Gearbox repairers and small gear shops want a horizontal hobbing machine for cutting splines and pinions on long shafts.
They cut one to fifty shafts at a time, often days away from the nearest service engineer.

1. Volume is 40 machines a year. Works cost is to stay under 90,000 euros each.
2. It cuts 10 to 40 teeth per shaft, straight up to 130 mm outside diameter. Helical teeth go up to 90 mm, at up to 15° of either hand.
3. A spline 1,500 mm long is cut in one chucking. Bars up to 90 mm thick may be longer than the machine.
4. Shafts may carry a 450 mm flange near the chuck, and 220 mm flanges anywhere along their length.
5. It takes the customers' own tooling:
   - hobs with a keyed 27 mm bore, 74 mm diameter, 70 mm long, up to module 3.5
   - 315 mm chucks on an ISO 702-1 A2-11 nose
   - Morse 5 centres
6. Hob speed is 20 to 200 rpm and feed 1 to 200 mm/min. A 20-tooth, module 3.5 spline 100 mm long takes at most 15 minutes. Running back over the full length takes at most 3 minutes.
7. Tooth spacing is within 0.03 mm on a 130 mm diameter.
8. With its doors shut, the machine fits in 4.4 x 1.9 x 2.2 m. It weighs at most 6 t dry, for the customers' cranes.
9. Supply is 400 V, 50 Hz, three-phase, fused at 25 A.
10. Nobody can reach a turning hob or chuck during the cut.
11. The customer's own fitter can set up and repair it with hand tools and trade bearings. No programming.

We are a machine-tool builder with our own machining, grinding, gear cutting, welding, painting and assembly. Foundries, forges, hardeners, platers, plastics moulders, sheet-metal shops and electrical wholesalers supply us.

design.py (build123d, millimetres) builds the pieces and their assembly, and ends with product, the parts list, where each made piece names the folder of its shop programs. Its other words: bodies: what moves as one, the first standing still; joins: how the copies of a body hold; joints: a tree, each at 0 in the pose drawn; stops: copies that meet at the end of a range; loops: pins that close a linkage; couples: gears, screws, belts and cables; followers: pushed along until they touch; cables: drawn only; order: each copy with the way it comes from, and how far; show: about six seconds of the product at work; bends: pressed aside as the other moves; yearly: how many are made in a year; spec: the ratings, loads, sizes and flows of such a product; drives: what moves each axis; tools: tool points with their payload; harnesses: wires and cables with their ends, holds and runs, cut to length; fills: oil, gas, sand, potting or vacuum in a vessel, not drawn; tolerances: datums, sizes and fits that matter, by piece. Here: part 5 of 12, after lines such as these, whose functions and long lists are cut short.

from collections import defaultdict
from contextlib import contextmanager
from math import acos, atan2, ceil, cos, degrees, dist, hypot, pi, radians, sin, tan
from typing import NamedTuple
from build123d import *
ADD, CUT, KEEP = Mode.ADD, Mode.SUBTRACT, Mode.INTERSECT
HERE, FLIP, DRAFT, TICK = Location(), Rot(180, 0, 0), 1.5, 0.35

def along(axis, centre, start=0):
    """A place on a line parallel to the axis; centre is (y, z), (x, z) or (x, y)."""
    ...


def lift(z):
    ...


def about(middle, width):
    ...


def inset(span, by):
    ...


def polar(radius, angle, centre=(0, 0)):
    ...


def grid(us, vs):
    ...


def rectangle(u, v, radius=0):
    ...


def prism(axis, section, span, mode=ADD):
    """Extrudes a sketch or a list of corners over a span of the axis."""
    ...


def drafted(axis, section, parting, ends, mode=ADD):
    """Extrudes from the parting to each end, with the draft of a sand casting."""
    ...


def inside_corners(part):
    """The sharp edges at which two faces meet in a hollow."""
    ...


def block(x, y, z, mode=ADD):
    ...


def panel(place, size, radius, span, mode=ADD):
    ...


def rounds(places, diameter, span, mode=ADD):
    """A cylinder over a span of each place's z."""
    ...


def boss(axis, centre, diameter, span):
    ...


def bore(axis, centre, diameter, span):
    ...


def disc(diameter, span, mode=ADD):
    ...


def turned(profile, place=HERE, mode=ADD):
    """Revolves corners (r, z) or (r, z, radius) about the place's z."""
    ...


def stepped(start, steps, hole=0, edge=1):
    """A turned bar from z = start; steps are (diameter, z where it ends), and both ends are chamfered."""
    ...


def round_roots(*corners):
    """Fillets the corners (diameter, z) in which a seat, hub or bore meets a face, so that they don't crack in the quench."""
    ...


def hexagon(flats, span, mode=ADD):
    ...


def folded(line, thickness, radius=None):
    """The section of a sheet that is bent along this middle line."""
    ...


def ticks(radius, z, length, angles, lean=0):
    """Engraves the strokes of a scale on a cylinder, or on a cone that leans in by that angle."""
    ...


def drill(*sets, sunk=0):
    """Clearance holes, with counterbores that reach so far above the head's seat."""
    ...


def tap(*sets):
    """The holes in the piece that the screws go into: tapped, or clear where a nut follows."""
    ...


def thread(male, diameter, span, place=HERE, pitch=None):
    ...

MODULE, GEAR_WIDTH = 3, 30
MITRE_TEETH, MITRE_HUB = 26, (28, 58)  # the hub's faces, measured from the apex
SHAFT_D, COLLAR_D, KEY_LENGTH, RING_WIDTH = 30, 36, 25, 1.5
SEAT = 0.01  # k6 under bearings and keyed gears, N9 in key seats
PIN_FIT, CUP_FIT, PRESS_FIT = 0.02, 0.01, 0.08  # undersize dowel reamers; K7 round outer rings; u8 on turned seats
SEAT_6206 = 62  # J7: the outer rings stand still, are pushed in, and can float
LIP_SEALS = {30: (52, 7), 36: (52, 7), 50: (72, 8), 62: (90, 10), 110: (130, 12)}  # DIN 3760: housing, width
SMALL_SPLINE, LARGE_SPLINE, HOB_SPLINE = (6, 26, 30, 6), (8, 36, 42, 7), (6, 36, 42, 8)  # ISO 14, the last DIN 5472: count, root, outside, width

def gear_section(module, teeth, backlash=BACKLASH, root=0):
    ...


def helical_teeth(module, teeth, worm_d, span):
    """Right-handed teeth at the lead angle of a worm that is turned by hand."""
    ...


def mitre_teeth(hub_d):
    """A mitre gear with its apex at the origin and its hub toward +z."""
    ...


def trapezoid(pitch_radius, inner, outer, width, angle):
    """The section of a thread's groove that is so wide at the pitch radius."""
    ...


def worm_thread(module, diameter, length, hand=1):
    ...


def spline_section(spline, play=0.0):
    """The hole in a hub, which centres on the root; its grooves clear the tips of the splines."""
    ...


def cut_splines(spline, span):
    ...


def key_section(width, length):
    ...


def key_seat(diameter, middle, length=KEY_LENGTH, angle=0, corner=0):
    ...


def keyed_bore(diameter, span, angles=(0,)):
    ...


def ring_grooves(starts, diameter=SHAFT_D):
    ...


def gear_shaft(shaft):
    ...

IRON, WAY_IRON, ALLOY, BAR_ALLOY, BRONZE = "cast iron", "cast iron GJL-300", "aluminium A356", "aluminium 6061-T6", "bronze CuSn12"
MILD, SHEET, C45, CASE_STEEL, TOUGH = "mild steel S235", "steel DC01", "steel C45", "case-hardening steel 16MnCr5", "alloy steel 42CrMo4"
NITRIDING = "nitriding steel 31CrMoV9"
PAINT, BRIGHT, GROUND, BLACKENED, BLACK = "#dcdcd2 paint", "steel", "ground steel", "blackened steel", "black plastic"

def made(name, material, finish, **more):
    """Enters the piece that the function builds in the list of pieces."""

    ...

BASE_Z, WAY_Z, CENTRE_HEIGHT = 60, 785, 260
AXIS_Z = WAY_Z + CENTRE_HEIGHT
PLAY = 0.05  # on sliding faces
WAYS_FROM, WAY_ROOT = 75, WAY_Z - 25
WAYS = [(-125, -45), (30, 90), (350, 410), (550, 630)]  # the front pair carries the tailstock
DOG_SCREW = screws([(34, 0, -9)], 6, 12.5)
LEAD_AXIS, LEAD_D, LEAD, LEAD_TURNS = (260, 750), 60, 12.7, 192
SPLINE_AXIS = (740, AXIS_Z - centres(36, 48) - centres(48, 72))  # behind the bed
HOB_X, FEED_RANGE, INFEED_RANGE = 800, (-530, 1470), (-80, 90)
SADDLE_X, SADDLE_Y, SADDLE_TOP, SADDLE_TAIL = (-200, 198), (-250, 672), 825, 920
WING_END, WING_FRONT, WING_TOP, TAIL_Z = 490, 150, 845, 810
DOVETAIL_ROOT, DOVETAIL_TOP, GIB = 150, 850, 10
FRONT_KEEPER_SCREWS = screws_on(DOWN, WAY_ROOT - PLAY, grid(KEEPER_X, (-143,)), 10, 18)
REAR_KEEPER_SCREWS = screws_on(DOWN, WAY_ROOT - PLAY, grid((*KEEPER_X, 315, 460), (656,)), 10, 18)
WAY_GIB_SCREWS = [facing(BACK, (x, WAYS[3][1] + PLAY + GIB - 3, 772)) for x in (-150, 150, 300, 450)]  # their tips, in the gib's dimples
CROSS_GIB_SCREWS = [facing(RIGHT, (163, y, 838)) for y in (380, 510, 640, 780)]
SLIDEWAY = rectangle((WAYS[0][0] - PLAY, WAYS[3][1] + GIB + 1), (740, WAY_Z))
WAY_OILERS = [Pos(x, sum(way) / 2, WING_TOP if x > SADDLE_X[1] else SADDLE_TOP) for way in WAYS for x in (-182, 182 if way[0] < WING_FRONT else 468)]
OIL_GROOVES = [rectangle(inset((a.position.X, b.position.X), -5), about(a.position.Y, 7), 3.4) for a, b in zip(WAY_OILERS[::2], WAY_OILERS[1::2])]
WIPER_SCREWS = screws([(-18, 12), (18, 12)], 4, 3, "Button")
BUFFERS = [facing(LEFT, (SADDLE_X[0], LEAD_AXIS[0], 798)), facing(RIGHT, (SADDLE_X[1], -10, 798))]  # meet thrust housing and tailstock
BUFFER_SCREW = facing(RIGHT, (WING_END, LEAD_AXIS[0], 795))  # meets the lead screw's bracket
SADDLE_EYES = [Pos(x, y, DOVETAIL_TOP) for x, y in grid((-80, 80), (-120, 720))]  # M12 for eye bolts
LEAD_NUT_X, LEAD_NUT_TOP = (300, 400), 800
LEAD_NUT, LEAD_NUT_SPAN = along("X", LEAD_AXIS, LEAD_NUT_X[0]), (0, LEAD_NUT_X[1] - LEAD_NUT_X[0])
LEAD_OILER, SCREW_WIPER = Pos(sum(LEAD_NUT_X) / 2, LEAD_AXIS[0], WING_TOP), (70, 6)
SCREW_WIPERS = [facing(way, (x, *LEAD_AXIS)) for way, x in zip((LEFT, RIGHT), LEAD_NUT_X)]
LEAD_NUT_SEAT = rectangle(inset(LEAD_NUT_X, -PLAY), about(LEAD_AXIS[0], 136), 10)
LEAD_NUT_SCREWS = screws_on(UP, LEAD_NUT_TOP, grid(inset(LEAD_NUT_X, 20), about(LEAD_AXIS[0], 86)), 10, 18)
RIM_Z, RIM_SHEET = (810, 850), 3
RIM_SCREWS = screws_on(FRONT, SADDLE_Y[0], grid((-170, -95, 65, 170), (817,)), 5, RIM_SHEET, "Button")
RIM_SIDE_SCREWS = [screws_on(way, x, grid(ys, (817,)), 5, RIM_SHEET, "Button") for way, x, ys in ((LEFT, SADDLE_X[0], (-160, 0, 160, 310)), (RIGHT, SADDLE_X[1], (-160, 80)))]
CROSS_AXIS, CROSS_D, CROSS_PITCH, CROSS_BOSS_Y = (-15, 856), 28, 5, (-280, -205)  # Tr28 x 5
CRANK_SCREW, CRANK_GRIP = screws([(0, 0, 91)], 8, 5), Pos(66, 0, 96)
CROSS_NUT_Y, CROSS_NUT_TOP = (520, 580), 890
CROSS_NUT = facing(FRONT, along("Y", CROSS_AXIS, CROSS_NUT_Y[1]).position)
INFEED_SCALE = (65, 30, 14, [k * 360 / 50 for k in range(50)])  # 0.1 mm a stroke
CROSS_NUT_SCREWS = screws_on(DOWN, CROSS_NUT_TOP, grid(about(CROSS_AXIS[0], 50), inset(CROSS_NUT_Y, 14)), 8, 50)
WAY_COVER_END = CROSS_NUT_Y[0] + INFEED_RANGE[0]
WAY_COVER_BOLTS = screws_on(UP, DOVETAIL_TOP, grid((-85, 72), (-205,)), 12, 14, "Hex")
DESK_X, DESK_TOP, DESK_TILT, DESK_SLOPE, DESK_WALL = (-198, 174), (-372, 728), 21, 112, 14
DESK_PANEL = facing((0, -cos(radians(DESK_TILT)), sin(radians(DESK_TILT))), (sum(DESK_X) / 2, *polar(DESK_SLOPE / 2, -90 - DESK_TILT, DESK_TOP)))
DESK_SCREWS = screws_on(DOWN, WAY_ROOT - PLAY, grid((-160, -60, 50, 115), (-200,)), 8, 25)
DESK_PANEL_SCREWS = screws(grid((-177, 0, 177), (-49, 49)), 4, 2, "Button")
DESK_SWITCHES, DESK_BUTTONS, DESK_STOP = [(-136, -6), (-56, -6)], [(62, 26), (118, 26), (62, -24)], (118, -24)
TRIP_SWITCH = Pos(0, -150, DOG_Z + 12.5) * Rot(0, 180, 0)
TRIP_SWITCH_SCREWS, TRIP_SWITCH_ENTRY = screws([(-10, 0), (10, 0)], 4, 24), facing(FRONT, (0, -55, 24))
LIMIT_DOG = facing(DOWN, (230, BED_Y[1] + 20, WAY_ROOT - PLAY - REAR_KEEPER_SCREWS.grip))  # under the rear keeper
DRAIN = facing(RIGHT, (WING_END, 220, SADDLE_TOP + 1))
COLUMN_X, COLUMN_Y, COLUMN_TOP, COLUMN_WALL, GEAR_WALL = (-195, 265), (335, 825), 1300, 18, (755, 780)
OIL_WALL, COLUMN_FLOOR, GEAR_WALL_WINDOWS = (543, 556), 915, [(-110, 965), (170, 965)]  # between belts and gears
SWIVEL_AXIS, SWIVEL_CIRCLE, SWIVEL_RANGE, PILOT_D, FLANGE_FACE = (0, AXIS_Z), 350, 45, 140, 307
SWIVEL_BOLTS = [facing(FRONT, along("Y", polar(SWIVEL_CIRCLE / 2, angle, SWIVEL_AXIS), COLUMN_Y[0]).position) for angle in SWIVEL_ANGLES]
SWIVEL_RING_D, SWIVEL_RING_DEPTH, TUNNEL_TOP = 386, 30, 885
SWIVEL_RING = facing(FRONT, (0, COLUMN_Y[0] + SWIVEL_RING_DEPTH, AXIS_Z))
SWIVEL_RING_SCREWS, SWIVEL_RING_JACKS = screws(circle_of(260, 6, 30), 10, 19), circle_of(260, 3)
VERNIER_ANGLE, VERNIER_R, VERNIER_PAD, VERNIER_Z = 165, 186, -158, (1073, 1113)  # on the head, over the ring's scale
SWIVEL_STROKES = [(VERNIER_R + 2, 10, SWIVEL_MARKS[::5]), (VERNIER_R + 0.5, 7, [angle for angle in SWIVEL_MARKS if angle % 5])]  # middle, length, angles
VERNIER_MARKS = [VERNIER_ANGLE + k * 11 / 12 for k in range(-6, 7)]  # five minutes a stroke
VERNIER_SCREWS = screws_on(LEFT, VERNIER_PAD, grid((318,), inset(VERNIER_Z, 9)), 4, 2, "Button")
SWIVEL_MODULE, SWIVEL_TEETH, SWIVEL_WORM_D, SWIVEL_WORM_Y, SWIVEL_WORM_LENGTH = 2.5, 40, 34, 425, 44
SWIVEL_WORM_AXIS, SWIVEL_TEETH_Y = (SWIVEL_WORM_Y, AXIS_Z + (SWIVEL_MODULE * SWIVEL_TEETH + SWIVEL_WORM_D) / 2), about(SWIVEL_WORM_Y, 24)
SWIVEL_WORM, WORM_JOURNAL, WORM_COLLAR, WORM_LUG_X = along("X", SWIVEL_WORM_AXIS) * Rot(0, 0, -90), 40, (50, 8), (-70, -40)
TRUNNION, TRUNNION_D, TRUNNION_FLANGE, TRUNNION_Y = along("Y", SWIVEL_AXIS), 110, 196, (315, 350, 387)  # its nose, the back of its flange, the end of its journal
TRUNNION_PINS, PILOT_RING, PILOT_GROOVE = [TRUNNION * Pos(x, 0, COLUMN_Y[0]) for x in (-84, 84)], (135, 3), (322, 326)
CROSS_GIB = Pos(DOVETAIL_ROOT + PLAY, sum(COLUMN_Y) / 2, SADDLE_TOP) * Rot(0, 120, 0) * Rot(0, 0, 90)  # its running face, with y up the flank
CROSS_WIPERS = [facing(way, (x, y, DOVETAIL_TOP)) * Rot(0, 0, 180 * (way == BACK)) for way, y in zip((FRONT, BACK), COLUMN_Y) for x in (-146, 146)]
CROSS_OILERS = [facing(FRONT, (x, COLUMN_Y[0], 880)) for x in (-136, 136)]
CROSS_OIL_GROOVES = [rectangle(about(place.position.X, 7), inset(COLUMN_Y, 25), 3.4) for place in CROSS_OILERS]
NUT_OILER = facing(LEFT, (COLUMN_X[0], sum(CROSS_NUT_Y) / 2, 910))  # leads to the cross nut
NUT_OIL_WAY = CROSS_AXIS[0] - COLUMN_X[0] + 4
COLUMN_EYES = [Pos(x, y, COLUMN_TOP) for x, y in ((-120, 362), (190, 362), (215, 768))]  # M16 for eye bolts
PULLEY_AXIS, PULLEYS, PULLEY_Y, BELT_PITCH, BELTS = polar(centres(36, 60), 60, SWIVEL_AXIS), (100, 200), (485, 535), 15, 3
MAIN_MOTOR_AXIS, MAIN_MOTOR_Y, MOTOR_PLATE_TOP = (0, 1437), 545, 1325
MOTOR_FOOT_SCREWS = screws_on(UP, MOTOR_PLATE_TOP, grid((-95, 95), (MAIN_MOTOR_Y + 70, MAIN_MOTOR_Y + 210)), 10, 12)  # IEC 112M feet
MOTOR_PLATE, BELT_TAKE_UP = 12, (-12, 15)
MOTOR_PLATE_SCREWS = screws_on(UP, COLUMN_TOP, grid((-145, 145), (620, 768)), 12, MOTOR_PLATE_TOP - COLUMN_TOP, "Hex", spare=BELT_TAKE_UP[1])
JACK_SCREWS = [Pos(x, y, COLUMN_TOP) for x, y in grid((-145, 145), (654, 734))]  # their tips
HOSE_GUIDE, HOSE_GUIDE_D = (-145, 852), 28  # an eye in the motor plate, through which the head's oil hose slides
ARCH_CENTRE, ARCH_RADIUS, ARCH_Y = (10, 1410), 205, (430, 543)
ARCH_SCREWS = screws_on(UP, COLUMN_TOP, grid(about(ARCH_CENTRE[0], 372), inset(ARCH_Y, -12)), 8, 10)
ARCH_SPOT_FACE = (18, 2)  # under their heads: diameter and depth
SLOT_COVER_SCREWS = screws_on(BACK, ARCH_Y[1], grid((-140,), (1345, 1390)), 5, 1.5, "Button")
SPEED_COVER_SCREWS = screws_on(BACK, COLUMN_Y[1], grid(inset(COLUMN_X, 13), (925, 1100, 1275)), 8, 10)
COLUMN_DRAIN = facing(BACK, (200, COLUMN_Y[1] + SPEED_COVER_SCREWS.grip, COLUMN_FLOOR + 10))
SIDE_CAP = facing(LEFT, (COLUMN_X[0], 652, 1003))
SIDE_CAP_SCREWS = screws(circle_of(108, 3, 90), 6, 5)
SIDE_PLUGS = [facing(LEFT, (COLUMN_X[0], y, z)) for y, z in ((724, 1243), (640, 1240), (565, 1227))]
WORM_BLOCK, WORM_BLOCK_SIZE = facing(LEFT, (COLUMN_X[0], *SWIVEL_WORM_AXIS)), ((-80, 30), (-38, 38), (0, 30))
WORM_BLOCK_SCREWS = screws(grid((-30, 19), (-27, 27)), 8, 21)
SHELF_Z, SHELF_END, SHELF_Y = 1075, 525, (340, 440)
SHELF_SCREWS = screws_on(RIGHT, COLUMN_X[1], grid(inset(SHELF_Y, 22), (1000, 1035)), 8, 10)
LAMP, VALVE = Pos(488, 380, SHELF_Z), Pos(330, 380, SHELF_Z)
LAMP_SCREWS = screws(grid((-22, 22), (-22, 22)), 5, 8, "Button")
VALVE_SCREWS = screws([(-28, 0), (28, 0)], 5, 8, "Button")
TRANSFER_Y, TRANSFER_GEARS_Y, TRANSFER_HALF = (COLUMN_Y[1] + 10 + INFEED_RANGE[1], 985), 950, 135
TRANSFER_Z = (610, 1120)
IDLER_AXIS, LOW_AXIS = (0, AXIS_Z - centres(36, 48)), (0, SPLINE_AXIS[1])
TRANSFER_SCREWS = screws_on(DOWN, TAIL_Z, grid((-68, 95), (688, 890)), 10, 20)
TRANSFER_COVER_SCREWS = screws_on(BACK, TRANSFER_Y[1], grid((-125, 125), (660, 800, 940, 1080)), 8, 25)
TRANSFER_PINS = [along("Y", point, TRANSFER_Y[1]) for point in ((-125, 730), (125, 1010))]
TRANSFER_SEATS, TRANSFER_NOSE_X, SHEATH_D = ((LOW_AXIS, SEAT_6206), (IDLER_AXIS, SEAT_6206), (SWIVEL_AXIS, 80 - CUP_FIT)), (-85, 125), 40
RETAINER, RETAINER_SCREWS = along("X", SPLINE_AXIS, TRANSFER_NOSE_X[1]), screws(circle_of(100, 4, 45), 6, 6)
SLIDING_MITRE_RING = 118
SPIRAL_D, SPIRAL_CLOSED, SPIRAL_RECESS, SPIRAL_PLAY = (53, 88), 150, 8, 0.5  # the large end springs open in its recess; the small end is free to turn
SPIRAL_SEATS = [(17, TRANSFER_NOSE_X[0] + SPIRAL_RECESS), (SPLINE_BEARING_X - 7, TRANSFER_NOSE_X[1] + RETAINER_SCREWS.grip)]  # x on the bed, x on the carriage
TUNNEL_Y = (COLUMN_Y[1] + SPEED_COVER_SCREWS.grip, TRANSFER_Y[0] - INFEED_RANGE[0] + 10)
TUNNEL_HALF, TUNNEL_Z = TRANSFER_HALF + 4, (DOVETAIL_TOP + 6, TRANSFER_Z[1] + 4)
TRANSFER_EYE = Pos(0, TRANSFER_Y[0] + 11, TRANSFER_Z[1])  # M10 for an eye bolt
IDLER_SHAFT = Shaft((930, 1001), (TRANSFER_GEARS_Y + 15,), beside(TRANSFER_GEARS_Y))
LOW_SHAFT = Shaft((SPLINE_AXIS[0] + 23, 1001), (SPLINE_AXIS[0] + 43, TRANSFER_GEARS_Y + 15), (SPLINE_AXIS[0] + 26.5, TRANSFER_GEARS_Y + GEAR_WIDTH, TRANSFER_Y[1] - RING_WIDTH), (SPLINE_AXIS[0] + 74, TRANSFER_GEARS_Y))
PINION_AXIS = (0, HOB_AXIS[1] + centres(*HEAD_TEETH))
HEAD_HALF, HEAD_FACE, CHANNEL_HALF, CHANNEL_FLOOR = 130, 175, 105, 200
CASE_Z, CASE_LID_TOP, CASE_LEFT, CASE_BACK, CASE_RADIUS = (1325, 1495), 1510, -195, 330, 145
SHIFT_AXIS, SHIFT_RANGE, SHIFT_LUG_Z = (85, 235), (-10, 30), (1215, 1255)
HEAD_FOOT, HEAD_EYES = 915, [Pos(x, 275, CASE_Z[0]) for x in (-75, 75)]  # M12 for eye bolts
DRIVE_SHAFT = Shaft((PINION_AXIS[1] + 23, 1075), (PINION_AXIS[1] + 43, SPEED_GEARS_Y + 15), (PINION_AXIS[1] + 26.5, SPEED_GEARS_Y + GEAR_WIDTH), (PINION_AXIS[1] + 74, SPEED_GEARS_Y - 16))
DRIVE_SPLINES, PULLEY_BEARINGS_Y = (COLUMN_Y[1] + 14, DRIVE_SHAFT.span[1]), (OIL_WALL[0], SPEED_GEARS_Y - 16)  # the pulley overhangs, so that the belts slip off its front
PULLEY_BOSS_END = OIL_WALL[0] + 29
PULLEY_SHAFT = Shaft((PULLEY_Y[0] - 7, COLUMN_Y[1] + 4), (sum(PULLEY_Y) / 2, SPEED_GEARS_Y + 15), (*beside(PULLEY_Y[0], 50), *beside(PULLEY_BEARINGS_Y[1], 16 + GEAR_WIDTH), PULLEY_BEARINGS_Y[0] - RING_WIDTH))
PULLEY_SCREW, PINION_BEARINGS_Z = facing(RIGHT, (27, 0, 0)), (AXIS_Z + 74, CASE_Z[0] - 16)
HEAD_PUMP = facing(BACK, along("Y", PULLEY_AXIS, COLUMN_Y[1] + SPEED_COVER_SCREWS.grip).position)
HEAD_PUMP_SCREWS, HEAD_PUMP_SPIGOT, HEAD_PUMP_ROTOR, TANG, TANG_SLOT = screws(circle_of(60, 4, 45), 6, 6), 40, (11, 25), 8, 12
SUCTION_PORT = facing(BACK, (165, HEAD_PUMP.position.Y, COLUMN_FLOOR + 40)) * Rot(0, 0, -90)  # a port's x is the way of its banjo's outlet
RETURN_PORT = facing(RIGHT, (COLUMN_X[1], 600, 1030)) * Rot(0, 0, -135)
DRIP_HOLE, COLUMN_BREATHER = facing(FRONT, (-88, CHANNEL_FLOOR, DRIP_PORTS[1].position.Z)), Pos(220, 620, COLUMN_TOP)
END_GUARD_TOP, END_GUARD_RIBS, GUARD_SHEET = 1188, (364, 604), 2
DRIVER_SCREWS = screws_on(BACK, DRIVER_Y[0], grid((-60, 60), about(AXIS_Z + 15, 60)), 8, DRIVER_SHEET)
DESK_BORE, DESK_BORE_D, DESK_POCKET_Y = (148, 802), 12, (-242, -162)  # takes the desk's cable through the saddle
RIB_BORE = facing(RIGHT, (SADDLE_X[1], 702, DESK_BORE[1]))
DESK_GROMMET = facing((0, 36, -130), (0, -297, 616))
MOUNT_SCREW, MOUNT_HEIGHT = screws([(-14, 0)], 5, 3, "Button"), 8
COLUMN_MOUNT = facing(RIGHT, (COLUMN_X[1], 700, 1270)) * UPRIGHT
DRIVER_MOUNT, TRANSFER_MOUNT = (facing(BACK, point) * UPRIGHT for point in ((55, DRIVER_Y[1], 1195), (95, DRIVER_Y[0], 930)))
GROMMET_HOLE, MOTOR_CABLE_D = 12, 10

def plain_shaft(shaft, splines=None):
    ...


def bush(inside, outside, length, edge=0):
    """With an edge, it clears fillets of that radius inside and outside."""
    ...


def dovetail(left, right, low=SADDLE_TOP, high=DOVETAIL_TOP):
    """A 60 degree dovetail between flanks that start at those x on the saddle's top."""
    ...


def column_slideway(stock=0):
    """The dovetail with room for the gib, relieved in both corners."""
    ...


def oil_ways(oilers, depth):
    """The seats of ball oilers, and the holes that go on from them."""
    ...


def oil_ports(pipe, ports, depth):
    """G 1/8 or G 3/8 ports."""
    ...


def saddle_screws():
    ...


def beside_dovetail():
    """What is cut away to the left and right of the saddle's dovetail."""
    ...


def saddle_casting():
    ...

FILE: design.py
@made("Saddle", WAY_IRON, "#c9c6b0 paint")
def make_saddle():
    with BuildPart() as saddle:
        add(saddle_casting())
        prism("X", SLIDEWAY, (SADDLE_X[0], WING_END), CUT)
        for section in beside_dovetail():
            prism("Y", section, (SADDLE_Y[0], SADDLE_TAIL), CUT)
        bore("Y", CROSS_AXIS, 20, CROSS_BOSS_Y)
        bore("Y", CROSS_AXIS, 35.5, (CROSS_BOSS_Y[0], CROSS_BOSS_Y[0] + 9))
        bore("Y", CROSS_AXIS, 35.5, (CROSS_BOSS_Y[1] - 9, CROSS_BOSS_Y[1]))
        prism("Z", LEAD_NUT_SEAT, (WAY_Z, LEAD_NUT_TOP), CUT)
        for groove in OIL_GROOVES:
            prism("Z", groove, (WAY_Z, WAY_Z + 1.5), CUT)
        oil_ways([*WAY_OILERS, LEAD_OILER], WING_TOP - WAY_Z)
        rounds(WAY_GIB_SCREWS, 8, (0, 40), CUT)
        rounds([DRAIN], 20, (-17, 0), CUT)
        rounds([DRAIN], 14, (-45, 0), CUT)
        rounds(BUFFERS, 6, (-15, 0), CUT)
        rounds([BUFFER_SCREW], 8, (-24, 0), CUT)
        rounds(SADDLE_EYES, 12, (-26, 0), CUT)
        bore("Y", DESK_BORE, DESK_BORE_D, (DESK_POCKET_Y[1], SADDLE_Y[1]))
        rounds([RIB_BORE], DESK_BORE_D, (-30, 0), CUT)
        drill(LEAD_NUT_SCREWS, sunk=30)
        tap(*saddle_screws())
    return saddle.part


def keeper(x, y, fixing):
    with BuildPart() as strip:
        block(x, y, (WAY_ROOT - PLAY - fixing.grip, WAY_ROOT - PLAY))
        drill(fixing)
    return strip.part


@made("Front keeper", C45, PAINT)
def make_front_keeper():
    return keeper(SADDLE_X, (-162, -112), FRONT_KEEPER_SCREWS)


@made("Rear keeper", C45, PAINT)
def make_rear_keeper():
    with BuildPart() as strip:
        add(keeper((SADDLE_X[0], WING_END), (SADDLE_Y[1] - 65, SADDLE_Y[1]), REAR_KEEPER_SCREWS))
        rounds(DOG_SCREW.at(LIMIT_DOG).seats, DOG_SCREW.size, about(0, REAR_KEEPER_SCREWS.grip), CUT)
    return strip.part


@made("Way gib", IRON, BRIGHT)
def make_way_gib():
    with BuildPart() as gib:
        block((SADDLE_X[0], WING_END), (WAYS[3][1] + PLAY, WAYS[3][1] + PLAY + GIB), inset((WAY_ROOT - PLAY, WAY_Z), PLAY))
        rounds(WAY_GIB_SCREWS, 8.5, (0, 3), CUT)
    return gib.part


@made("Cross gib", IRON, BRIGHT)
def make_cross_gib():
    corners = [Plane(CROSS_GIB).to_local_coords(Vector(x, 0, z)) for x, z in dovetail(DOVETAIL_ROOT + PLAY, DOVETAIL_ROOT + GIB, SADDLE_TOP + 1, DOVETAIL_TOP - 0.2)]
    with BuildPart() as gib:
        prism("X", [(corner.Y, corner.Z) for corner in corners], about(0, COLUMN_Y[1] - COLUMN_Y[0]))
        rounds([CROSS_GIB.inverse() * place for place in CROSS_GIB_SCREWS], 8.5, (0, 10), CUT)
    return gib.part


@made("Lead nut", BRONZE, "bronze", threads=[thread(False, LEAD_D, inset(LEAD_NUT_SPAN, SCREW_WIPER[1]), pitch=LEAD)])
def make_lead_nut():
    span, top = LEAD_NUT_SPAN, LEAD_NUT_TOP - LEAD_AXIS[1]
    with BuildPart() as nut:
        prism("Z", [(-55, top), (-55, -15), (-28, -44), (28, -44), (55, -15), (55, top)], span)
        disc(LEAD_D, span, CUT)
        tap(LEAD_NUT_SCREWS.at(LEAD_NUT.inverse()))
        bore("Y", (0, span[1] / 2), 4, (0, top))
        rounds([LEAD_NUT.inverse() * place for place in SCREW_WIPERS], SCREW_WIPER[0], (-SCREW_WIPER[1], 0), CUT)
    return nut.part


@made("Drip rim", SHEET, "black paint")
def make_drip_rim():
    (left, right), front = inset(SADDLE_X, -RIM_SHEET / 2), SADDLE_Y[0] - RIM_SHEET / 2
    with BuildPart() as rim:
        prism("Z", folded([(left, 330), (left, front), (right, front), (right, 98)], RIM_SHEET, 3), RIM_Z)  # the right leg ends short of the wing
        block(about(CROSS_AXIS[0], 62), about(front, RIM_SHEET), (822, RIM_Z[1]), CUT)
        drill(RIM_SCREWS, *RIM_SIDE_SCREWS)
    return rim.part


def way_cover_casting():
    front = SADDLE_Y[0] + 25
    with BuildPart() as cover:
        prism("Y", [(-105, DOVETAIL_TOP), (105, DOVETAIL_TOP), (105, 866), (20, 882, 80), (-50, 882, 80), (-105, 868)], (front, WAY_COVER_END))
        for x in ((-105, -88), (88, 105)):  # ribs that lead the chips off
            prism("X", [(-180, 860), (-150, 884, 20), (60, 886, 20), (88, 880), (WAY_COVER_END, 880), (WAY_COVER_END, 860)], x)
        for y in range(-130, 80, 65):
            prism("X", [(y - 26, 866), (y, 888, 8), (y + 26, 866)], (-88, 88))
        block(about(CROSS_AXIS[0], 64), (front, CROSS_BOSS_Y[1] + 2), (DOVETAIL_TOP, 890), CUT)
        prism("Y", [(CROSS_AXIS[0] + u, *rest) for u, *rest in ((-30, DOVETAIL_TOP), (30, DOVETAIL_TOP), (24, 875, 10), (-24, 875, 10))], (front, WAY_COVER_END), CUT)
    return cover.part


@made("Cross way cover", IRON, "#b5ab8a paint")
def make_cross_way_cover():
    with BuildPart() as cover:
        add(way_cover_casting())
        drill(WAY_COVER_BOLTS)
        rounds(WAY_COVER_BOLTS.seats, 32, (WAY_COVER_BOLTS.grip, 50), CUT)
    return cover.part


@made("Cross screw", C45, BRIGHT, threads=[thread(True, CROSS_D, (-955, -700), pitch=CROSS_PITCH)])
def make_cross_screw():
    collar = CROSS_BOSS_Y[0] - CROSS_BOSS_Y[1] - 1
    with BuildPart() as screw:
        stepped(-955, [(CROSS_D, -700), (22, collar - 12), (34, collar), (20 - PLAY, CRANK_SCREW.seats[0].position.Z)])
        key_seat(20, 78, 20)
        tap(CRANK_SCREW)
    return screw.part


@made("Cross nut", BRONZE, "bronze", threads=[thread(False, CROSS_D, (0, CROSS_NUT_Y[1] - CROSS_NUT_Y[0]), pitch=CROSS_PITCH)])
def make_cross_nut():
    span = (0, CROSS_NUT_Y[1] - CROSS_NUT_Y[0])
    with BuildPart() as nut:
        block(about(0, 70), (-25, CROSS_NUT_TOP - CROSS_AXIS[1]), span)
        disc(CROSS_D, span, CUT)
        bore("Y", (0, span[1] / 2), 5, (0, CROSS_NUT_TOP - CROSS_AXIS[1]))
        drill(CROSS_NUT_SCREWS.at(CROSS_NUT.inverse()), sunk=9)
    return nut.part


@made("Infeed dial", C45, "#a7acb8 steel")
def make_infeed_dial():
    with BuildPart() as dial:
        turned([(10, 1), (17, 1), (17, 4), (62, 4), (62, 20), (59, 20), (59, 23), (65, 23), (65, 52, 3), (22, 52), (22, 62), (10, 62)])
        ticks(*INFEED_SCALE)
    return dial.part


@made("Infeed crank", "ductile iron", PAINT)
def make_infeed_crank():
    with BuildSketch() as arm:
        with Locations((-6, 0)):
            SlotOverall(186, 44)
    with BuildPart() as crank:
        prism("Z", arm.sketch, (76, 96))
        fillet(crank.edges().group_by(Axis.Z)[-1], 3)
        disc(40, (62, 76))
        keyed_bore(20, (62, 96))
        disc(26, (92, 96), CUT)
        rounds([CRANK_GRIP], 8, (-20, 0), CUT)
    return crank.part


def desk_casting():
    top, foot = WAY_ROOT - PLAY, polar(DESK_SLOPE, -90 - DESK_TILT, DESK_TOP)
    with BuildPart() as desk:
        prism("X", [(-232, top), (-268, top, 20), DESK_TOP, foot, (-362, 598, 8), (-232, 634, 8)], DESK_X)
        block(inset(SADDLE_X, -2), (-236, -170), (top - DESK_SCREWS.grip, top))
        prism("X", [(-245, 660), (-245, 632), (-205, 632), (-205, TRIP_SWITCH.position.Z), (-142, TRIP_SWITCH.position.Z), (-142, 630), (-232, 680)], (-20, 20))  # carries the trip switch
        prism("X", [(-240, top - 8), (-268, top - 8), (-364, 721), (-401, 627), (-361, 607), (-240, 641)], inset(DESK_X, DESK_WALL), CUT)
        panel(DESK_PANEL, (336, 86), 5, (-14, 0), CUT)
        block(about(DESK_BORE[0], 24), (SADDLE_Y[0] + 3, -195), (top - 19, top), CUT)  # lets the cable in
    return desk.part


@made("Control desk", IRON, PAINT)
def make_control_desk():
    with BuildPart() as desk:
        add(desk_casting())
        rounds([DESK_GROMMET], GROMMET_HOLE, (-12, 1), CUT)
        drill(DESK_SCREWS)
        tap(DESK_PANEL_SCREWS.at(DESK_PANEL), TRIP_SWITCH_SCREWS.at(TRIP_SWITCH))
    return desk.part


@made("Desk panel", "aluminium 5052-H32", "#2c2d33 paint")
def make_desk_panel():
    with BuildPart() as plate:
        panel(HERE, (DESK_X[1] - DESK_X[0] - 2, DESK_SLOPE - 2), 5, (0, DESK_PANEL_SCREWS.grip))
        rounds([Pos(*point) for point in (*DESK_SWITCHES, *DESK_BUTTONS, DESK_STOP)], 22.3, (0, DESK_PANEL_SCREWS.grip), CUT)  # 22 hole
        drill(DESK_PANEL_SCREWS)
    return plate.part


# ---- Column
def column_screws():
    lowered = MOTOR_PLATE_SCREWS._replace(grip=MOTOR_PLATE_SCREWS.grip + BELT_TAKE_UP[0], spare=BELT_TAKE_UP[1] - BELT_TAKE_UP[0])
    return CROSS_NUT_SCREWS, lowered, ARCH_SCREWS, SPEED_COVER_SCREWS, SHELF_SCREWS, SIDE_CAP_SCREWS.at(SIDE_CAP), WORM_BLOCK_SCREWS.at(WORM_BLOCK), SWIVEL_RING_SCREWS.at(SWIVEL_RING), WIPER_SCREWS.at(*CROSS_WIPERS), MOUNT_SCREW.at(COLUMN_MOUNT)


def column_bores():
    """Axis, diameter and span of each bore, from its mouth: the trunnion's, and the seats of the shafts' bearings and seals."""
    front, back = COLUMN_Y
    bores = [(SWIVEL_AXIS, TRUNNION_FLANGE + 6, (front, TRUNNION_Y[1] + PLAY)), (SWIVEL_AXIS, TRUNNION_D, (front, TRUNNION_Y[2])), (PULLEY_AXIS, SEAT_6206, (front, PULLEY_BEARINGS_Y[0] + 16))]
    seats = ((SWIVEL_AXIS, DRIVE_SHAFT.collar[1], OIL_WALL[1]), (PULLEY_AXIS, PULLEY_BEARINGS_Y[1], PULLEY_BOSS_END))
    return bores + [(axis, d, span) for axis, shoulder, wall in seats for d, span in ((SEAT_6206, (back, shoulder)), (54, (back, wall)), (52, (front, wall)))]


def column_casting():
    (left, right), (front, back) = COLUMN_X, COLUMN_Y
    with BuildPart() as column:
        prism("Y", [(left, SADDLE_TOP + 1), (-left, SADDLE_TOP + 1), (-left, 852), (right, 890), (right, COLUMN_TOP, 6), (left, COLUMN_TOP, 6)], COLUMN_Y)
        # Belt room and oil rooms
        for span in ((front + 52, OIL_WALL[0]), (OIL_WALL[1], GEAR_WALL[0])):
            prism("Y", rectangle(inset(COLUMN_X, COLUMN_WALL), (COLUMN_FLOOR, COLUMN_TOP - 25), 15), span, CUT)
        prism("Y", rectangle(inset(COLUMN_X, 26), (COLUMN_FLOOR, COLUMN_TOP - 15), 20), (GEAR_WALL[1], back), CUT)
        prism("Z", rectangle((-60, 180), (PULLEY_Y[0] - 65, OIL_WALL[0] - 2), 10), (COLUMN_TOP - 25, COLUMN_TOP), CUT)
        for y, spans in ((CROSS_NUT_Y[0] + 20, ((-170, -75), (45, 210))), (front + 42, ((-170, -125), (125, 210)))):  # cored under the floor
            for x in spans:
                prism("Y", rectangle(x, (DOVETAIL_TOP + 20, COLUMN_FLOOR - 14), 12), (y, back), CUT)
        for centre in GEAR_WALL_WINDOWS:
            bore("Y", centre, 96, GEAR_WALL)
        rounds([SIDE_CAP], 85, (-COLUMN_WALL, 0), CUT)
        boss("Y", PULLEY_AXIS, 90, (OIL_WALL[1], PULLEY_BOSS_END))
        bore("Y", SWIVEL_AXIS, TRUNNION_D - 10, (front, TRUNNION_Y[2]))
        prism("X", [(TRUNNION_Y[2], SWIVEL_WORM_AXIS[1] - 26), *[(SWIVEL_WORM_Y + 32, z, 20) for z in about(SWIVEL_WORM_AXIS[1], 68)], (TRUNNION_Y[2], SWIVEL_WORM_AXIS[1] + 44)], WORM_LUG_X)
        rounds(MOTOR_PLATE_SCREWS.seats[::2], 36, (-62, 0))
        block(about(0, 2 * DOVETAIL_ROOT - 8), COLUMN_Y, (SADDLE_TOP, DOVETAIL_TOP - 4), CUT)
        block((-108, 108), (front, CROSS_NUT_Y[0]), (SADDLE_TOP, TUNNEL_TOP), CUT)
        block(about(CROSS_AXIS[0], 76), (CROSS_NUT_Y[0] - 10, back), (SADDLE_TOP, CROSS_NUT_TOP), CUT)
    return column.part


@made("Column", WAY_IRON, PAINT)
def make_column():
    front = COLUMN_Y[0]
    with BuildPart() as column:
        add(column_casting())
        bore("X", SWIVEL_WORM_AXIS, WORM_JOURNAL, (COLUMN_X[0], WORM_LUG_X[1]))
        turned(rectangle((PILOT_D / 2 + 30, SWIVEL_RING_D / 2 + PLAY), (front, front + SWIVEL_RING_DEPTH)), along("Y", SWIVEL_AXIS), CUT)
        for axis, diameter, span in column_bores():
            bore("Y", axis, diameter, span)
        prism("Y", column_slideway(), COLUMN_Y, CUT)
        oil_ways(CROSS_OILERS, 34)
        oil_ways([NUT_OILER], NUT_OIL_WAY)
        bore("Z", (CROSS_AXIS[0], NUT_OILER.position.Y), 4, (CROSS_NUT_TOP, NUT_OILER.position.Z))
        for place, groove in zip(CROSS_OILERS, CROSS_OIL_GROOVES):
            bore("Z", (place.position.X, front + 30), 5, (DOVETAIL_TOP, place.position.Z))
            prism("Z", groove, (DOVETAIL_TOP, DOVETAIL_TOP + 1.5), CUT)
        rounds(CROSS_GIB_SCREWS, 8, (0, 40), CUT)
        rounds(SIDE_PLUGS, 16, (-COLUMN_WALL, 0), CUT)
        rounds(COLUMN_EYES, 16, (-32, 0), CUT)
        rounds([COLUMN_BREATHER], 10, (-25, 0), CUT)
        oil_ports(12, [RETURN_PORT], COLUMN_WALL)
        tap(*column_screws())
    return column.part


@made("Swivel ring", C45, "#45433a steel")
def make_swivel_ring():
    radius, face = SWIVEL_CIRCLE / 2, SWIVEL_RING_DEPTH
    with BuildPart() as ring:
        turned(rectangle((PILOT_D / 2 + 31, SWIVEL_RING_D / 2), (0, face)))
        turned(rectangle(about(radius, 14), (face - 13, face)), mode=CUT)  # T-slot 14
        turned(rectangle(about(radius, 23), (face - 23, face - 13)), mode=CUT)
        block(about(0, SWIVEL_RING_D), (-SWIVEL_RING_D, TUNNEL_TOP - AXIS_Z), (0, face), CUT)
        drill(SWIVEL_RING_SCREWS, sunk=12)
        rounds([Pos(*point) for point in SWIVEL_RING_JACKS], 8, (0, face), CUT)
        for middle, length, angles in SWIVEL_STROKES:
            ticks(middle, face, length, angles, 90)
    return ring.part


@made("Speed gear cover", MILD, PAINT)
def make_speed_gear_cover():  # bedded on jointing paste
    span = (COLUMN_Y[1], COLUMN_Y[1] + SPEED_COVER_SCREWS.grip)
    with BuildPart() as cover:
        prism("Y", rectangle(COLUMN_X, (900, COLUMN_TOP), 8), span)
        bore("Y", SWIVEL_AXIS, LIP_SEALS[SHAFT_D][0], span)
        rounds([COLUMN_DRAIN], 16, (-SPEED_COVER_SCREWS.grip, 0), CUT)
        rounds([HEAD_PUMP], HEAD_PUMP_SPIGOT, (-SPEED_COVER_SCREWS.grip, 0), CUT)
        oil_ports(12, [SUCTION_PORT], SPEED_COVER_SCREWS.grip)
        tap(HEAD_PUMP_SCREWS.at(HEAD_PUMP))
        drill(SPEED_COVER_SCREWS)
    return cover.part


@made("Shaft tunnel", SHEET, PAINT)
def make_shaft_tunnel():
    """One of two halves. Welded to the speed gear cover, they slide over the transfer box and shut the drive shaft in at every infeed."""
    low, high = TUNNEL_Z
    with BuildPart() as tunnel:
        prism("Y", folded([(-TUNNEL_HALF, low), (-TUNNEL_HALF, high), (0, high)], GUARD_SHEET), TUNNEL_Y)
    return tunnel.part


@made("Column cap", IRON, PAINT)
def make_column_cap():
    with BuildPart() as cap:
        turned([(16.5, 0), (66, 0), (66, 12, 3), (42, 12, 3), (40, 22, 2), (16.5, 22)])
        drill(SIDE_CAP_SCREWS, sunk=8)
    return cap.part


@made("Swivel worm block", IRON, PAINT)
def make_swivel_worm_block():
    """Holds the swivel worm's collar against the column, and so takes its thrust."""
    u, v, span = WORM_BLOCK_SIZE
    with BuildPart() as part:
        prism("Z", rectangle(u, v, 4), span)
        disc(22.5, span, CUT)
        disc(WORM_COLLAR[0] + 1, (0, WORM_COLLAR[1] + PLAY), CUT)
        drill(WORM_BLOCK_SCREWS, sunk=9)
    return part.part


@made("Swivel worm", NITRIDING, BLACKENED)
def make_swivel_worm():
    """Turned by a spanner on its hexagon. With a lead angle of 4.2 degrees it holds the head while the T-bolts are slack."""
    wall, (start, end) = COLUMN_X[0], about(0, SWIVEL_WORM_LENGTH)
    with BuildPart() as worm:
        stepped(wall - 36, [(22, wall - WORM_COLLAR[1]), (WORM_COLLAR[0], wall), (WORM_JOURNAL - PLAY, WORM_LUG_X[1]), (27, start), (SWIVEL_WORM_D + 2 * SWIVEL_MODULE, end)])
        hexagon(17, (wall - 52, wall - 36))
        worm_thread(SWIVEL_MODULE, SWIVEL_WORM_D, SWIVEL_WORM_LENGTH)
    return worm.part


@made("Swivel trunnion", NITRIDING, BRIGHT)
def make_swivel_trunnion():
    nose, flange, journal = TRUNNION_Y
    with BuildPart() as trunnion:
        helical_teeth(SWIVEL_MODULE, SWIVEL_TEETH, SWIVEL_WORM_D, SWIVEL_TEETH_Y)
        stepped(nose, [(PILOT_D - PLAY, COLUMN_Y[0]), (TRUNNION_FLANGE, flange), (TRUNNION_D - PLAY, journal), (88, SWIVEL_WORM_Y)])
        disc(LIP_SEALS[COLLAR_D][0], (nose, SWIVEL_TEETH_Y[1]), CUT)
        disc(SEAT_6206 - CUP_FIT, (nose, DRIVE_SHAFT.collar[0]), CUT)
        turned(rectangle((PILOT_RING[0] / 2, PILOT_D / 2), PILOT_GROOVE), mode=CUT)
        rounds([TRUNNION.inverse() * place for place in TRUNNION_PINS], 10 - PIN_FIT, (0, flange - COLUMN_Y[0]), CUT)
    return trunnion.part


def vernier_angle():
    leg, foot = VERNIER_PAD - VERNIER_SCREWS.grip / 2, COLUMN_Y[0] - 0.5 - VERNIER_SCREWS.grip / 2
    with BuildPart() as vernier:
        prism("Z", folded([(leg, FLANGE_FACE + 3), (leg, foot), (-VERNIER_R, foot)], VERNIER_SCREWS.grip, 2), inset(VERNIER_Z, -2))
        rounds([TRUNNION], 2 * VERNIER_R, (FLANGE_FACE, COLUMN_Y[0]), KEEP)
        drill(VERNIER_SCREWS)
    return vernier.part


@made("Swivel vernier", "stainless steel 304", BRIGHT)
def make_swivel_vernier():
    with BuildPart() as vernier:
        add(vernier_angle())
        with Locations(*[SWIVEL_RING * Rot(0, 0, angle) * Pos(VERNIER_R, 0, SWIVEL_RING_DEPTH + 0.5 + VERNIER_SCREWS.grip) for angle in VERNIER_MARKS]):
            Box(12, 0.2, 0.6, mode=CUT)
    return vernier.part


@made("Motor plate", MILD, PAINT)
def make_motor_plate():
    (x, y), span = HOSE_GUIDE, (MOTOR_PLATE_TOP - MOTOR_PLATE, MOTOR_PLATE_TOP)
    with BuildPart() as plate:
        prism("Z", [(-175, 592, 10), (175, 592, 10), (175, 795, 10), (x + 30, 795, 15), (x + 30, y + 30, 25), (-175, y + 30, 25)], span)
        bore("Z", HOSE_GUIDE, HOSE_GUIDE_D, span)
        rounds(MOTOR_FOOT_SCREWS.seats, MOTOR_FOOT_SCREWS.size, (-MOTOR_PLATE, 0), CUT)
        rounds(JACK_SCREWS, 12, (0, MOTOR_PLATE_SCREWS.grip), CUT)
        drill(MOTOR_PLATE_SCREWS)
    return plate.part


def arch(radius):
    with BuildSketch() as section:
        with BuildLine():
            crown = CenterArc(ARCH_CENTRE, radius, 0, 180)
            Polyline(crown @ 1, (ARCH_CENTRE[0] - radius, COLUMN_TOP), (ARCH_CENTRE[0] + radius, COLUMN_TOP), crown @ 0)
        make_face()
    return section.sketch


def belt_guard_casting():
    (front, back), wall = ARCH_Y, 6
    with BuildPart() as guard:
        prism("Y", arch(ARCH_RADIUS), ARCH_Y)
        prism("Y", arch(ARCH_RADIUS - 32), (front - 24, front))
        fillet(guard.edges().group_by(Axis.Y)[0].sort_by(Axis.Z)[1:], 8)
        for seat in ARCH_SCREWS.seats:
            block(about(seat.position.X, 28), about(seat.position.Y, 26), (COLUMN_TOP, COLUMN_TOP + ARCH_SCREWS.grip + ARCH_SPOT_FACE[1]))
        prism("Y", arch(ARCH_RADIUS - wall), inset(ARCH_Y, wall), CUT)
        prism("Y", arch(ARCH_RADIUS - 32 - wall), (front - 24 + wall, front + wall), CUT)
        prism("Y", [(-45, COLUMN_TOP), (45, COLUMN_TOP), (45, MAIN_MOTOR_AXIS[1] + 25, 20), (-45, MAIN_MOTOR_AXIS[1] + 25, 20)], (back - wall, back), CUT)
    return guard.part


@made("Belt guard", IRON, PAINT)
def make_belt_guard():
    with BuildPart() as guard:
        add(belt_guard_casting())
        drill(ARCH_SCREWS)
        rounds(ARCH_SCREWS.seats, ARCH_SPOT_FACE[0], (ARCH_SCREWS.grip, ARCH_SCREWS.grip + ARCH_SPOT_FACE[1]), CUT)
        rounds(SLOT_COVER_SCREWS.seats, SLOT_COVER_SCREWS.size, (-6, 0), CUT)
    return guard.part


@made("Slot cover", SHEET, PAINT)
def make_slot_cover():
    """Shuts the belt guard's slot under the motor's shaft."""
    with BuildPart() as cover:
        prism("Y", rectangle((-155, 72), (COLUMN_TOP + 1, MAIN_MOTOR_AXIS[1] + BELT_TAKE_UP[0] - 20), 4), (ARCH_Y[1], ARCH_Y[1] + SLOT_COVER_SCREWS.grip))
        drill(SLOT_COVER_SCREWS)
    return cover.part


def belt_planes():
    return [(k - (BELTS - 1) / 2) * BELT_PITCH for k in range(BELTS)]


def belt_groove(pitch_d):
    return trapezoid(pitch_d / 2, pitch_d / 2 - 9, pitch_d / 2 + 4, 11, 19)  # section A


def pulley_webs(face):
    """Hollows both sides of the large pulley, out to that distance from its middle."""
    for side in (HERE, FLIP):
        turned([(32 - (face - 8) / 8, face), (32, 8, 4), (PULLEYS[1] / 2 - 20, 8, 4), (PULLEYS[1] / 2 - 20 + (face - 8) / 8, face)], side, CUT)


def pulley(pitch_d, hole):
    stepped(-25, [(pitch_d + 6.6, 25)])
    for z in belt_planes():
        turned(belt_groove(pitch_d), lift(z), CUT)
    keyed_bore(hole, (-25, 25))


@made("Motor pulley", IRON, BLACKENED)
def make_motor_pulley():
    with BuildPart() as wheel:
        pulley(PULLEYS[0], 28)
        rounds([PULLEY_SCREW], 8, (-12, 28), CUT)
    return wheel.part


@made("Driven pulley", IRON, BLACKENED)
def make_driven_pulley():
    with BuildPart() as wheel:
        pulley(PULLEYS[1], SHAFT_D)
        pulley_webs(25)
    return wheel.part


@made("Pulley shaft", C45, GROUND)
def make_pulley_shaft():
    with BuildPart() as shaft:
        gear_shaft(PULLEY_SHAFT)
        extrude(lift(PULLEY_SHAFT.span[1]) * (Plane.YZ * key_section(TANG, 2 * TANG_SLOT)), amount=SHAFT_D, both=True, mode=CUT)  # for the pump's tang
    return shaft.part


@made("Drive shaft", TOUGH, GROUND)
def make_drive_shaft():
    with BuildPart() as shaft:
        gear_shaft(DRIVE_SHAFT)
        cut_splines(SMALL_SPLINE, DRIVE_SPLINES)
    return shaft.part


def shelf_seats():
    """What is milled away under the heads of the screws, on each side of the rib."""
    face = COLUMN_X[1] + SHELF_SCREWS.grip
    return [rectangle((face, face + 20), about(sum(SHELF_Y) / 2 + side * 37, 52), 9) for side in (-1, 1)]


def shelf_casting():
    wall, middle = COLUMN_X[1], sum(SHELF_Y) / 2
    with BuildPart() as shelf:
        drafted("Y", [(wall - 4, 985), (wall + 13, 985), (wall + 13, SHELF_Z - 15, 8), (SHELF_END, SHELF_Z - 15), (SHELF_END, SHELF_Z + 4), (wall - 4, SHELF_Z + 4)], middle, SHELF_Y)
        drafted("Y", [(wall + 5, 992), (SHELF_END - 45, SHELF_Z - 9), (wall + 5, SHELF_Z - 9)], middle, about(middle, 10))
        fillet(inside_corners(shelf.part), 3)
    return shelf.part

@made("Lamp shelf", IRON, "#3d3b38 paint")
def make_lamp_shelf():
    with BuildPart() as shelf:
        add(shelf_casting())
        block((COLUMN_X[1], SHELF_END), SHELF_Y, (985, SHELF_Z), KEEP)
        for seat in shelf_seats():
            prism("Z", seat, (985, SHELF_Z - 30), CUT)
        drill(SHELF_SCREWS)
        tap(LAMP_SCREWS.at(LAMP), VALVE_SCREWS.at(VALVE))
    return shelf.part


# ---- Transfer box
def transfer_bores():
    """Direction, axis, diameter and span of each bore, from its mouth."""
    (front, back), (left, right), seat = TRANSFER_Y, TRANSFER_NOSE_X, IDLER_SHAFT.span[0]
    across = [("X", SPLINE_AXIS, d, span) for d, span in ((80 - CUP_FIT, (right, MITRE_HUB[1])), (72, (right, 40)), (43, (left, 0)), (SPIRAL_D[0] + SPIRAL_PLAY, (left, SPIRAL_SEATS[0][1])))]
    return across + [("Y", axis, d, (back, floor)) for axis, d, floor in ((LOW_AXIS, SEAT_6206, LOW_SHAFT.collar[0] - 16), (LOW_AXIS, 54, SPLINE_AXIS[0] + 45), (IDLER_AXIS, SEAT_6206, seat), (IDLER_AXIS, 54, seat - 1), (SWIVEL_AXIS, 80 - CUP_FIT, seat), (SWIVEL_AXIS, 72, front))]


def transfer_box_casting():
    (y, z), (left, right) = SPLINE_AXIS, TRANSFER_NOSE_X
    with BuildPart() as box:
        prism("Y", rectangle(about(0, 2 * TRANSFER_HALF), TRANSFER_Z, 25), TRANSFER_Y)
        prism("Y", [(left, TAIL_Z), (left, z - 65, 15), (right, z - 65, 15), (right, TAIL_Z)], (SADDLE_Y[1] + 4, TRANSFER_Y[0]))
        prism("Y", rectangle(about(0, 2 * TRANSFER_HALF - 40), inset(TRANSFER_Z, 14), 20), (TRANSFER_GEARS_Y - 3, TRANSFER_Y[1]), CUT)
        prism("Z", rectangle((-54, 50), (y - 48, y + MITRE_HUB[1] - 3), 6), (z - 50, TAIL_Z), CUT)
        block((-36, 24), (y, y + MITRE_HUB[1] + 2), (z - 24, TAIL_Z), CUT)  # lets the mitre gear's hub in
        prism("Z", rectangle((-54, 80), (y + 80, TRANSFER_Y[0] - 12), 10), (z - 50, TAIL_Z), CUT)
    return box.part


@made("Transfer box", IRON, PAINT)
def make_transfer_box():
    """Packed with grease."""
    with BuildPart() as box:
        add(transfer_box_casting())
        for words in transfer_bores():
            bore(*words)
        rounds([TRANSFER_EYE], 10, (-20, 0), CUT)
        rounds(TRANSFER_PINS, 6 - PIN_FIT, (-16, 0), CUT)
        drill(TRANSFER_SCREWS, sunk=120)
        tap(TRANSFER_COVER_SCREWS, RETAINER_SCREWS.at(RETAINER))
    return box.part


@made("Transfer cover", MILD, PAINT)
def make_transfer_cover():
    face, back = TRANSFER_Y[1], TRANSFER_Y[1] + TRANSFER_COVER_SCREWS.grip
    with BuildPart() as cover:
        prism("Y", rectangle(about(0, 2 * TRANSFER_HALF), TRANSFER_Z, 25), (face, back))
        bore("Y", SWIVEL_AXIS, SHEATH_D, (face, back))
        for axis, seat in TRANSFER_SEATS:
            bore("Y", axis, seat, (face, face + 16))
            bore("Y", axis, seat - 8, (face, face + 17))
        drill(TRANSFER_COVER_SCREWS)
        rounds(TRANSFER_PINS, 6, (0, back - face), CUT)
        tap(DRIVER_SCREWS, MOUNT_SCREW.at(TRANSFER_MOUNT))
    return cover.part


@made("Shaft sheath", MILD, PAINT)
def make_shaft_sheath():
    """Covers the end of the sliding drive shaft."""
    room = DRIVE_SHAFT.span[1] + INFEED_RANGE[1] + 5 - TRANSFER_Y[1] - TRANSFER_COVER_SCREWS.grip
    with BuildPart() as sheath:
        stepped(-8, [(SHEATH_D + PRESS_FIT, 0), (44, room + 5)])
        disc(34, (-8, room), CUT)
    return sheath.part


@made("Bearing retainer", C45, PAINT)
def make_bearing_retainer():
    with BuildPart() as retainer:
        stepped(-7, [(80 - PLAY, 0), (116, RETAINER_SCREWS.grip), (64, RETAINER_SCREWS.grip + SPIRAL_RECESS)], hole=43)
        disc(SPIRAL_D[0] + SPIRAL_PLAY, (RETAINER_SCREWS.grip, RETAINER_SCREWS.grip + SPIRAL_RECESS), CUT)
        disc(72, (-7, 0.5), CUT)
        drill(RETAINER_SCREWS)
    return retainer.part


@made("Bearing spacer", MILD, BRIGHT)
def make_bearing_spacer():
    return bush(50.2, 58, 28)


@made("Transfer pinion", CASE_STEEL, BRIGHT)
def make_transfer_pinion():
    span, rim = IDLER_SHAFT.span, (TRANSFER_GEARS_Y + 2, TRANSFER_GEARS_Y + GEAR_WIDTH - 2)
    with BuildPart() as pinion:
        stepped(span[0], [(50 + SEAT, span[0] + 16), (58, span[1] - 16), (50 + SEAT, span[1])])
        prism("Z", gear_section(MODULE, 36), rim)
        round_roots(*grid([50 + SEAT], inset(span, 16)), *grid([58], rim))
        prism("Z", spline_section(SMALL_SPLINE), span, CUT)
    return pinion.part


@made("Sliding mitre gear", CASE_STEEL, BRIGHT)
def make_sliding_mitre_gear():
    with BuildPart() as gear:
        mitre_teeth(58)
        disc(50 + SEAT, (MITRE_HUB[1], 124))
        round_roots((50 + SEAT, MITRE_HUB[1]))
        ring_grooves([SLIDING_MITRE_RING], 50)
        prism("Z", spline_section(LARGE_SPLINE), (0, 124), CUT)
    return gear.part


@made("Idler shaft", C45, GROUND)
def make_idler_shaft():
    return plain_shaft(IDLER_SHAFT)


@made("Transfer shaft", C45, GROUND)
def make_transfer_shaft():
    return plain_shaft(LOW_SHAFT)


# ======================================================================================================================
# Hob head
# ======================================================================================================================
def head_bores():
    """The pinion shaft's seats, and the way of the shift screw."""
    top = CASE_Z[0]
    return [(PINION_AXIS, SEAT_6206, (HEAD_FOOT, PINION_BEARINGS_Z[0] + 16)), (PINION_AXIS, SEAT_6206, (top, PINION_BEARINGS_Z[1])), (PINION_AXIS, 52, (top, PINION_BEARINGS_Z[0])), (SHIFT_AXIS, 17, (top, 1190))]


def head_casting():
    flange, top = (FLANGE_FACE, COLUMN_Y[0]), CASE_Z[0]
    with BuildSketch() as ears:
        for bolt in SWIVEL_BOLTS:
            SlotCenterPoint(((bolt.position.X + SWIVEL_AXIS[0]) / 2, (bolt.position.Z + SWIVEL_AXIS[1]) / 2), (bolt.position.X, bolt.position.Z), 38)
    with BuildPart() as head:
        prism("Y", [(-HEAD_HALF, top), (-HEAD_HALF, 975, 20), (-75, HEAD_FOOT, 20), (75, HEAD_FOOT, 20), (HEAD_HALF, 975, 20), (HEAD_HALF, top)], (HEAD_FACE, CASE_BACK))
        boss("Y", SWIVEL_AXIS, 314, flange)
        prism("Y", ears.sketch, flange)
        block((VERNIER_PAD, -HEAD_HALF), flange, VERNIER_Z)
        bore("Y", SWIVEL_AXIS, PILOT_D - 8, (CHANNEL_FLOOR + 10, COLUMN_Y[0]))  # mitre gears' oil chamber
        block(about(0, 2 * CHANNEL_HALF - 8), (HEAD_FACE, CHANNEL_FLOOR - 4), (900, top), CUT)
        bore("Z", PINION_AXIS, 44, (HEAD_FOOT, top))
    return head.part
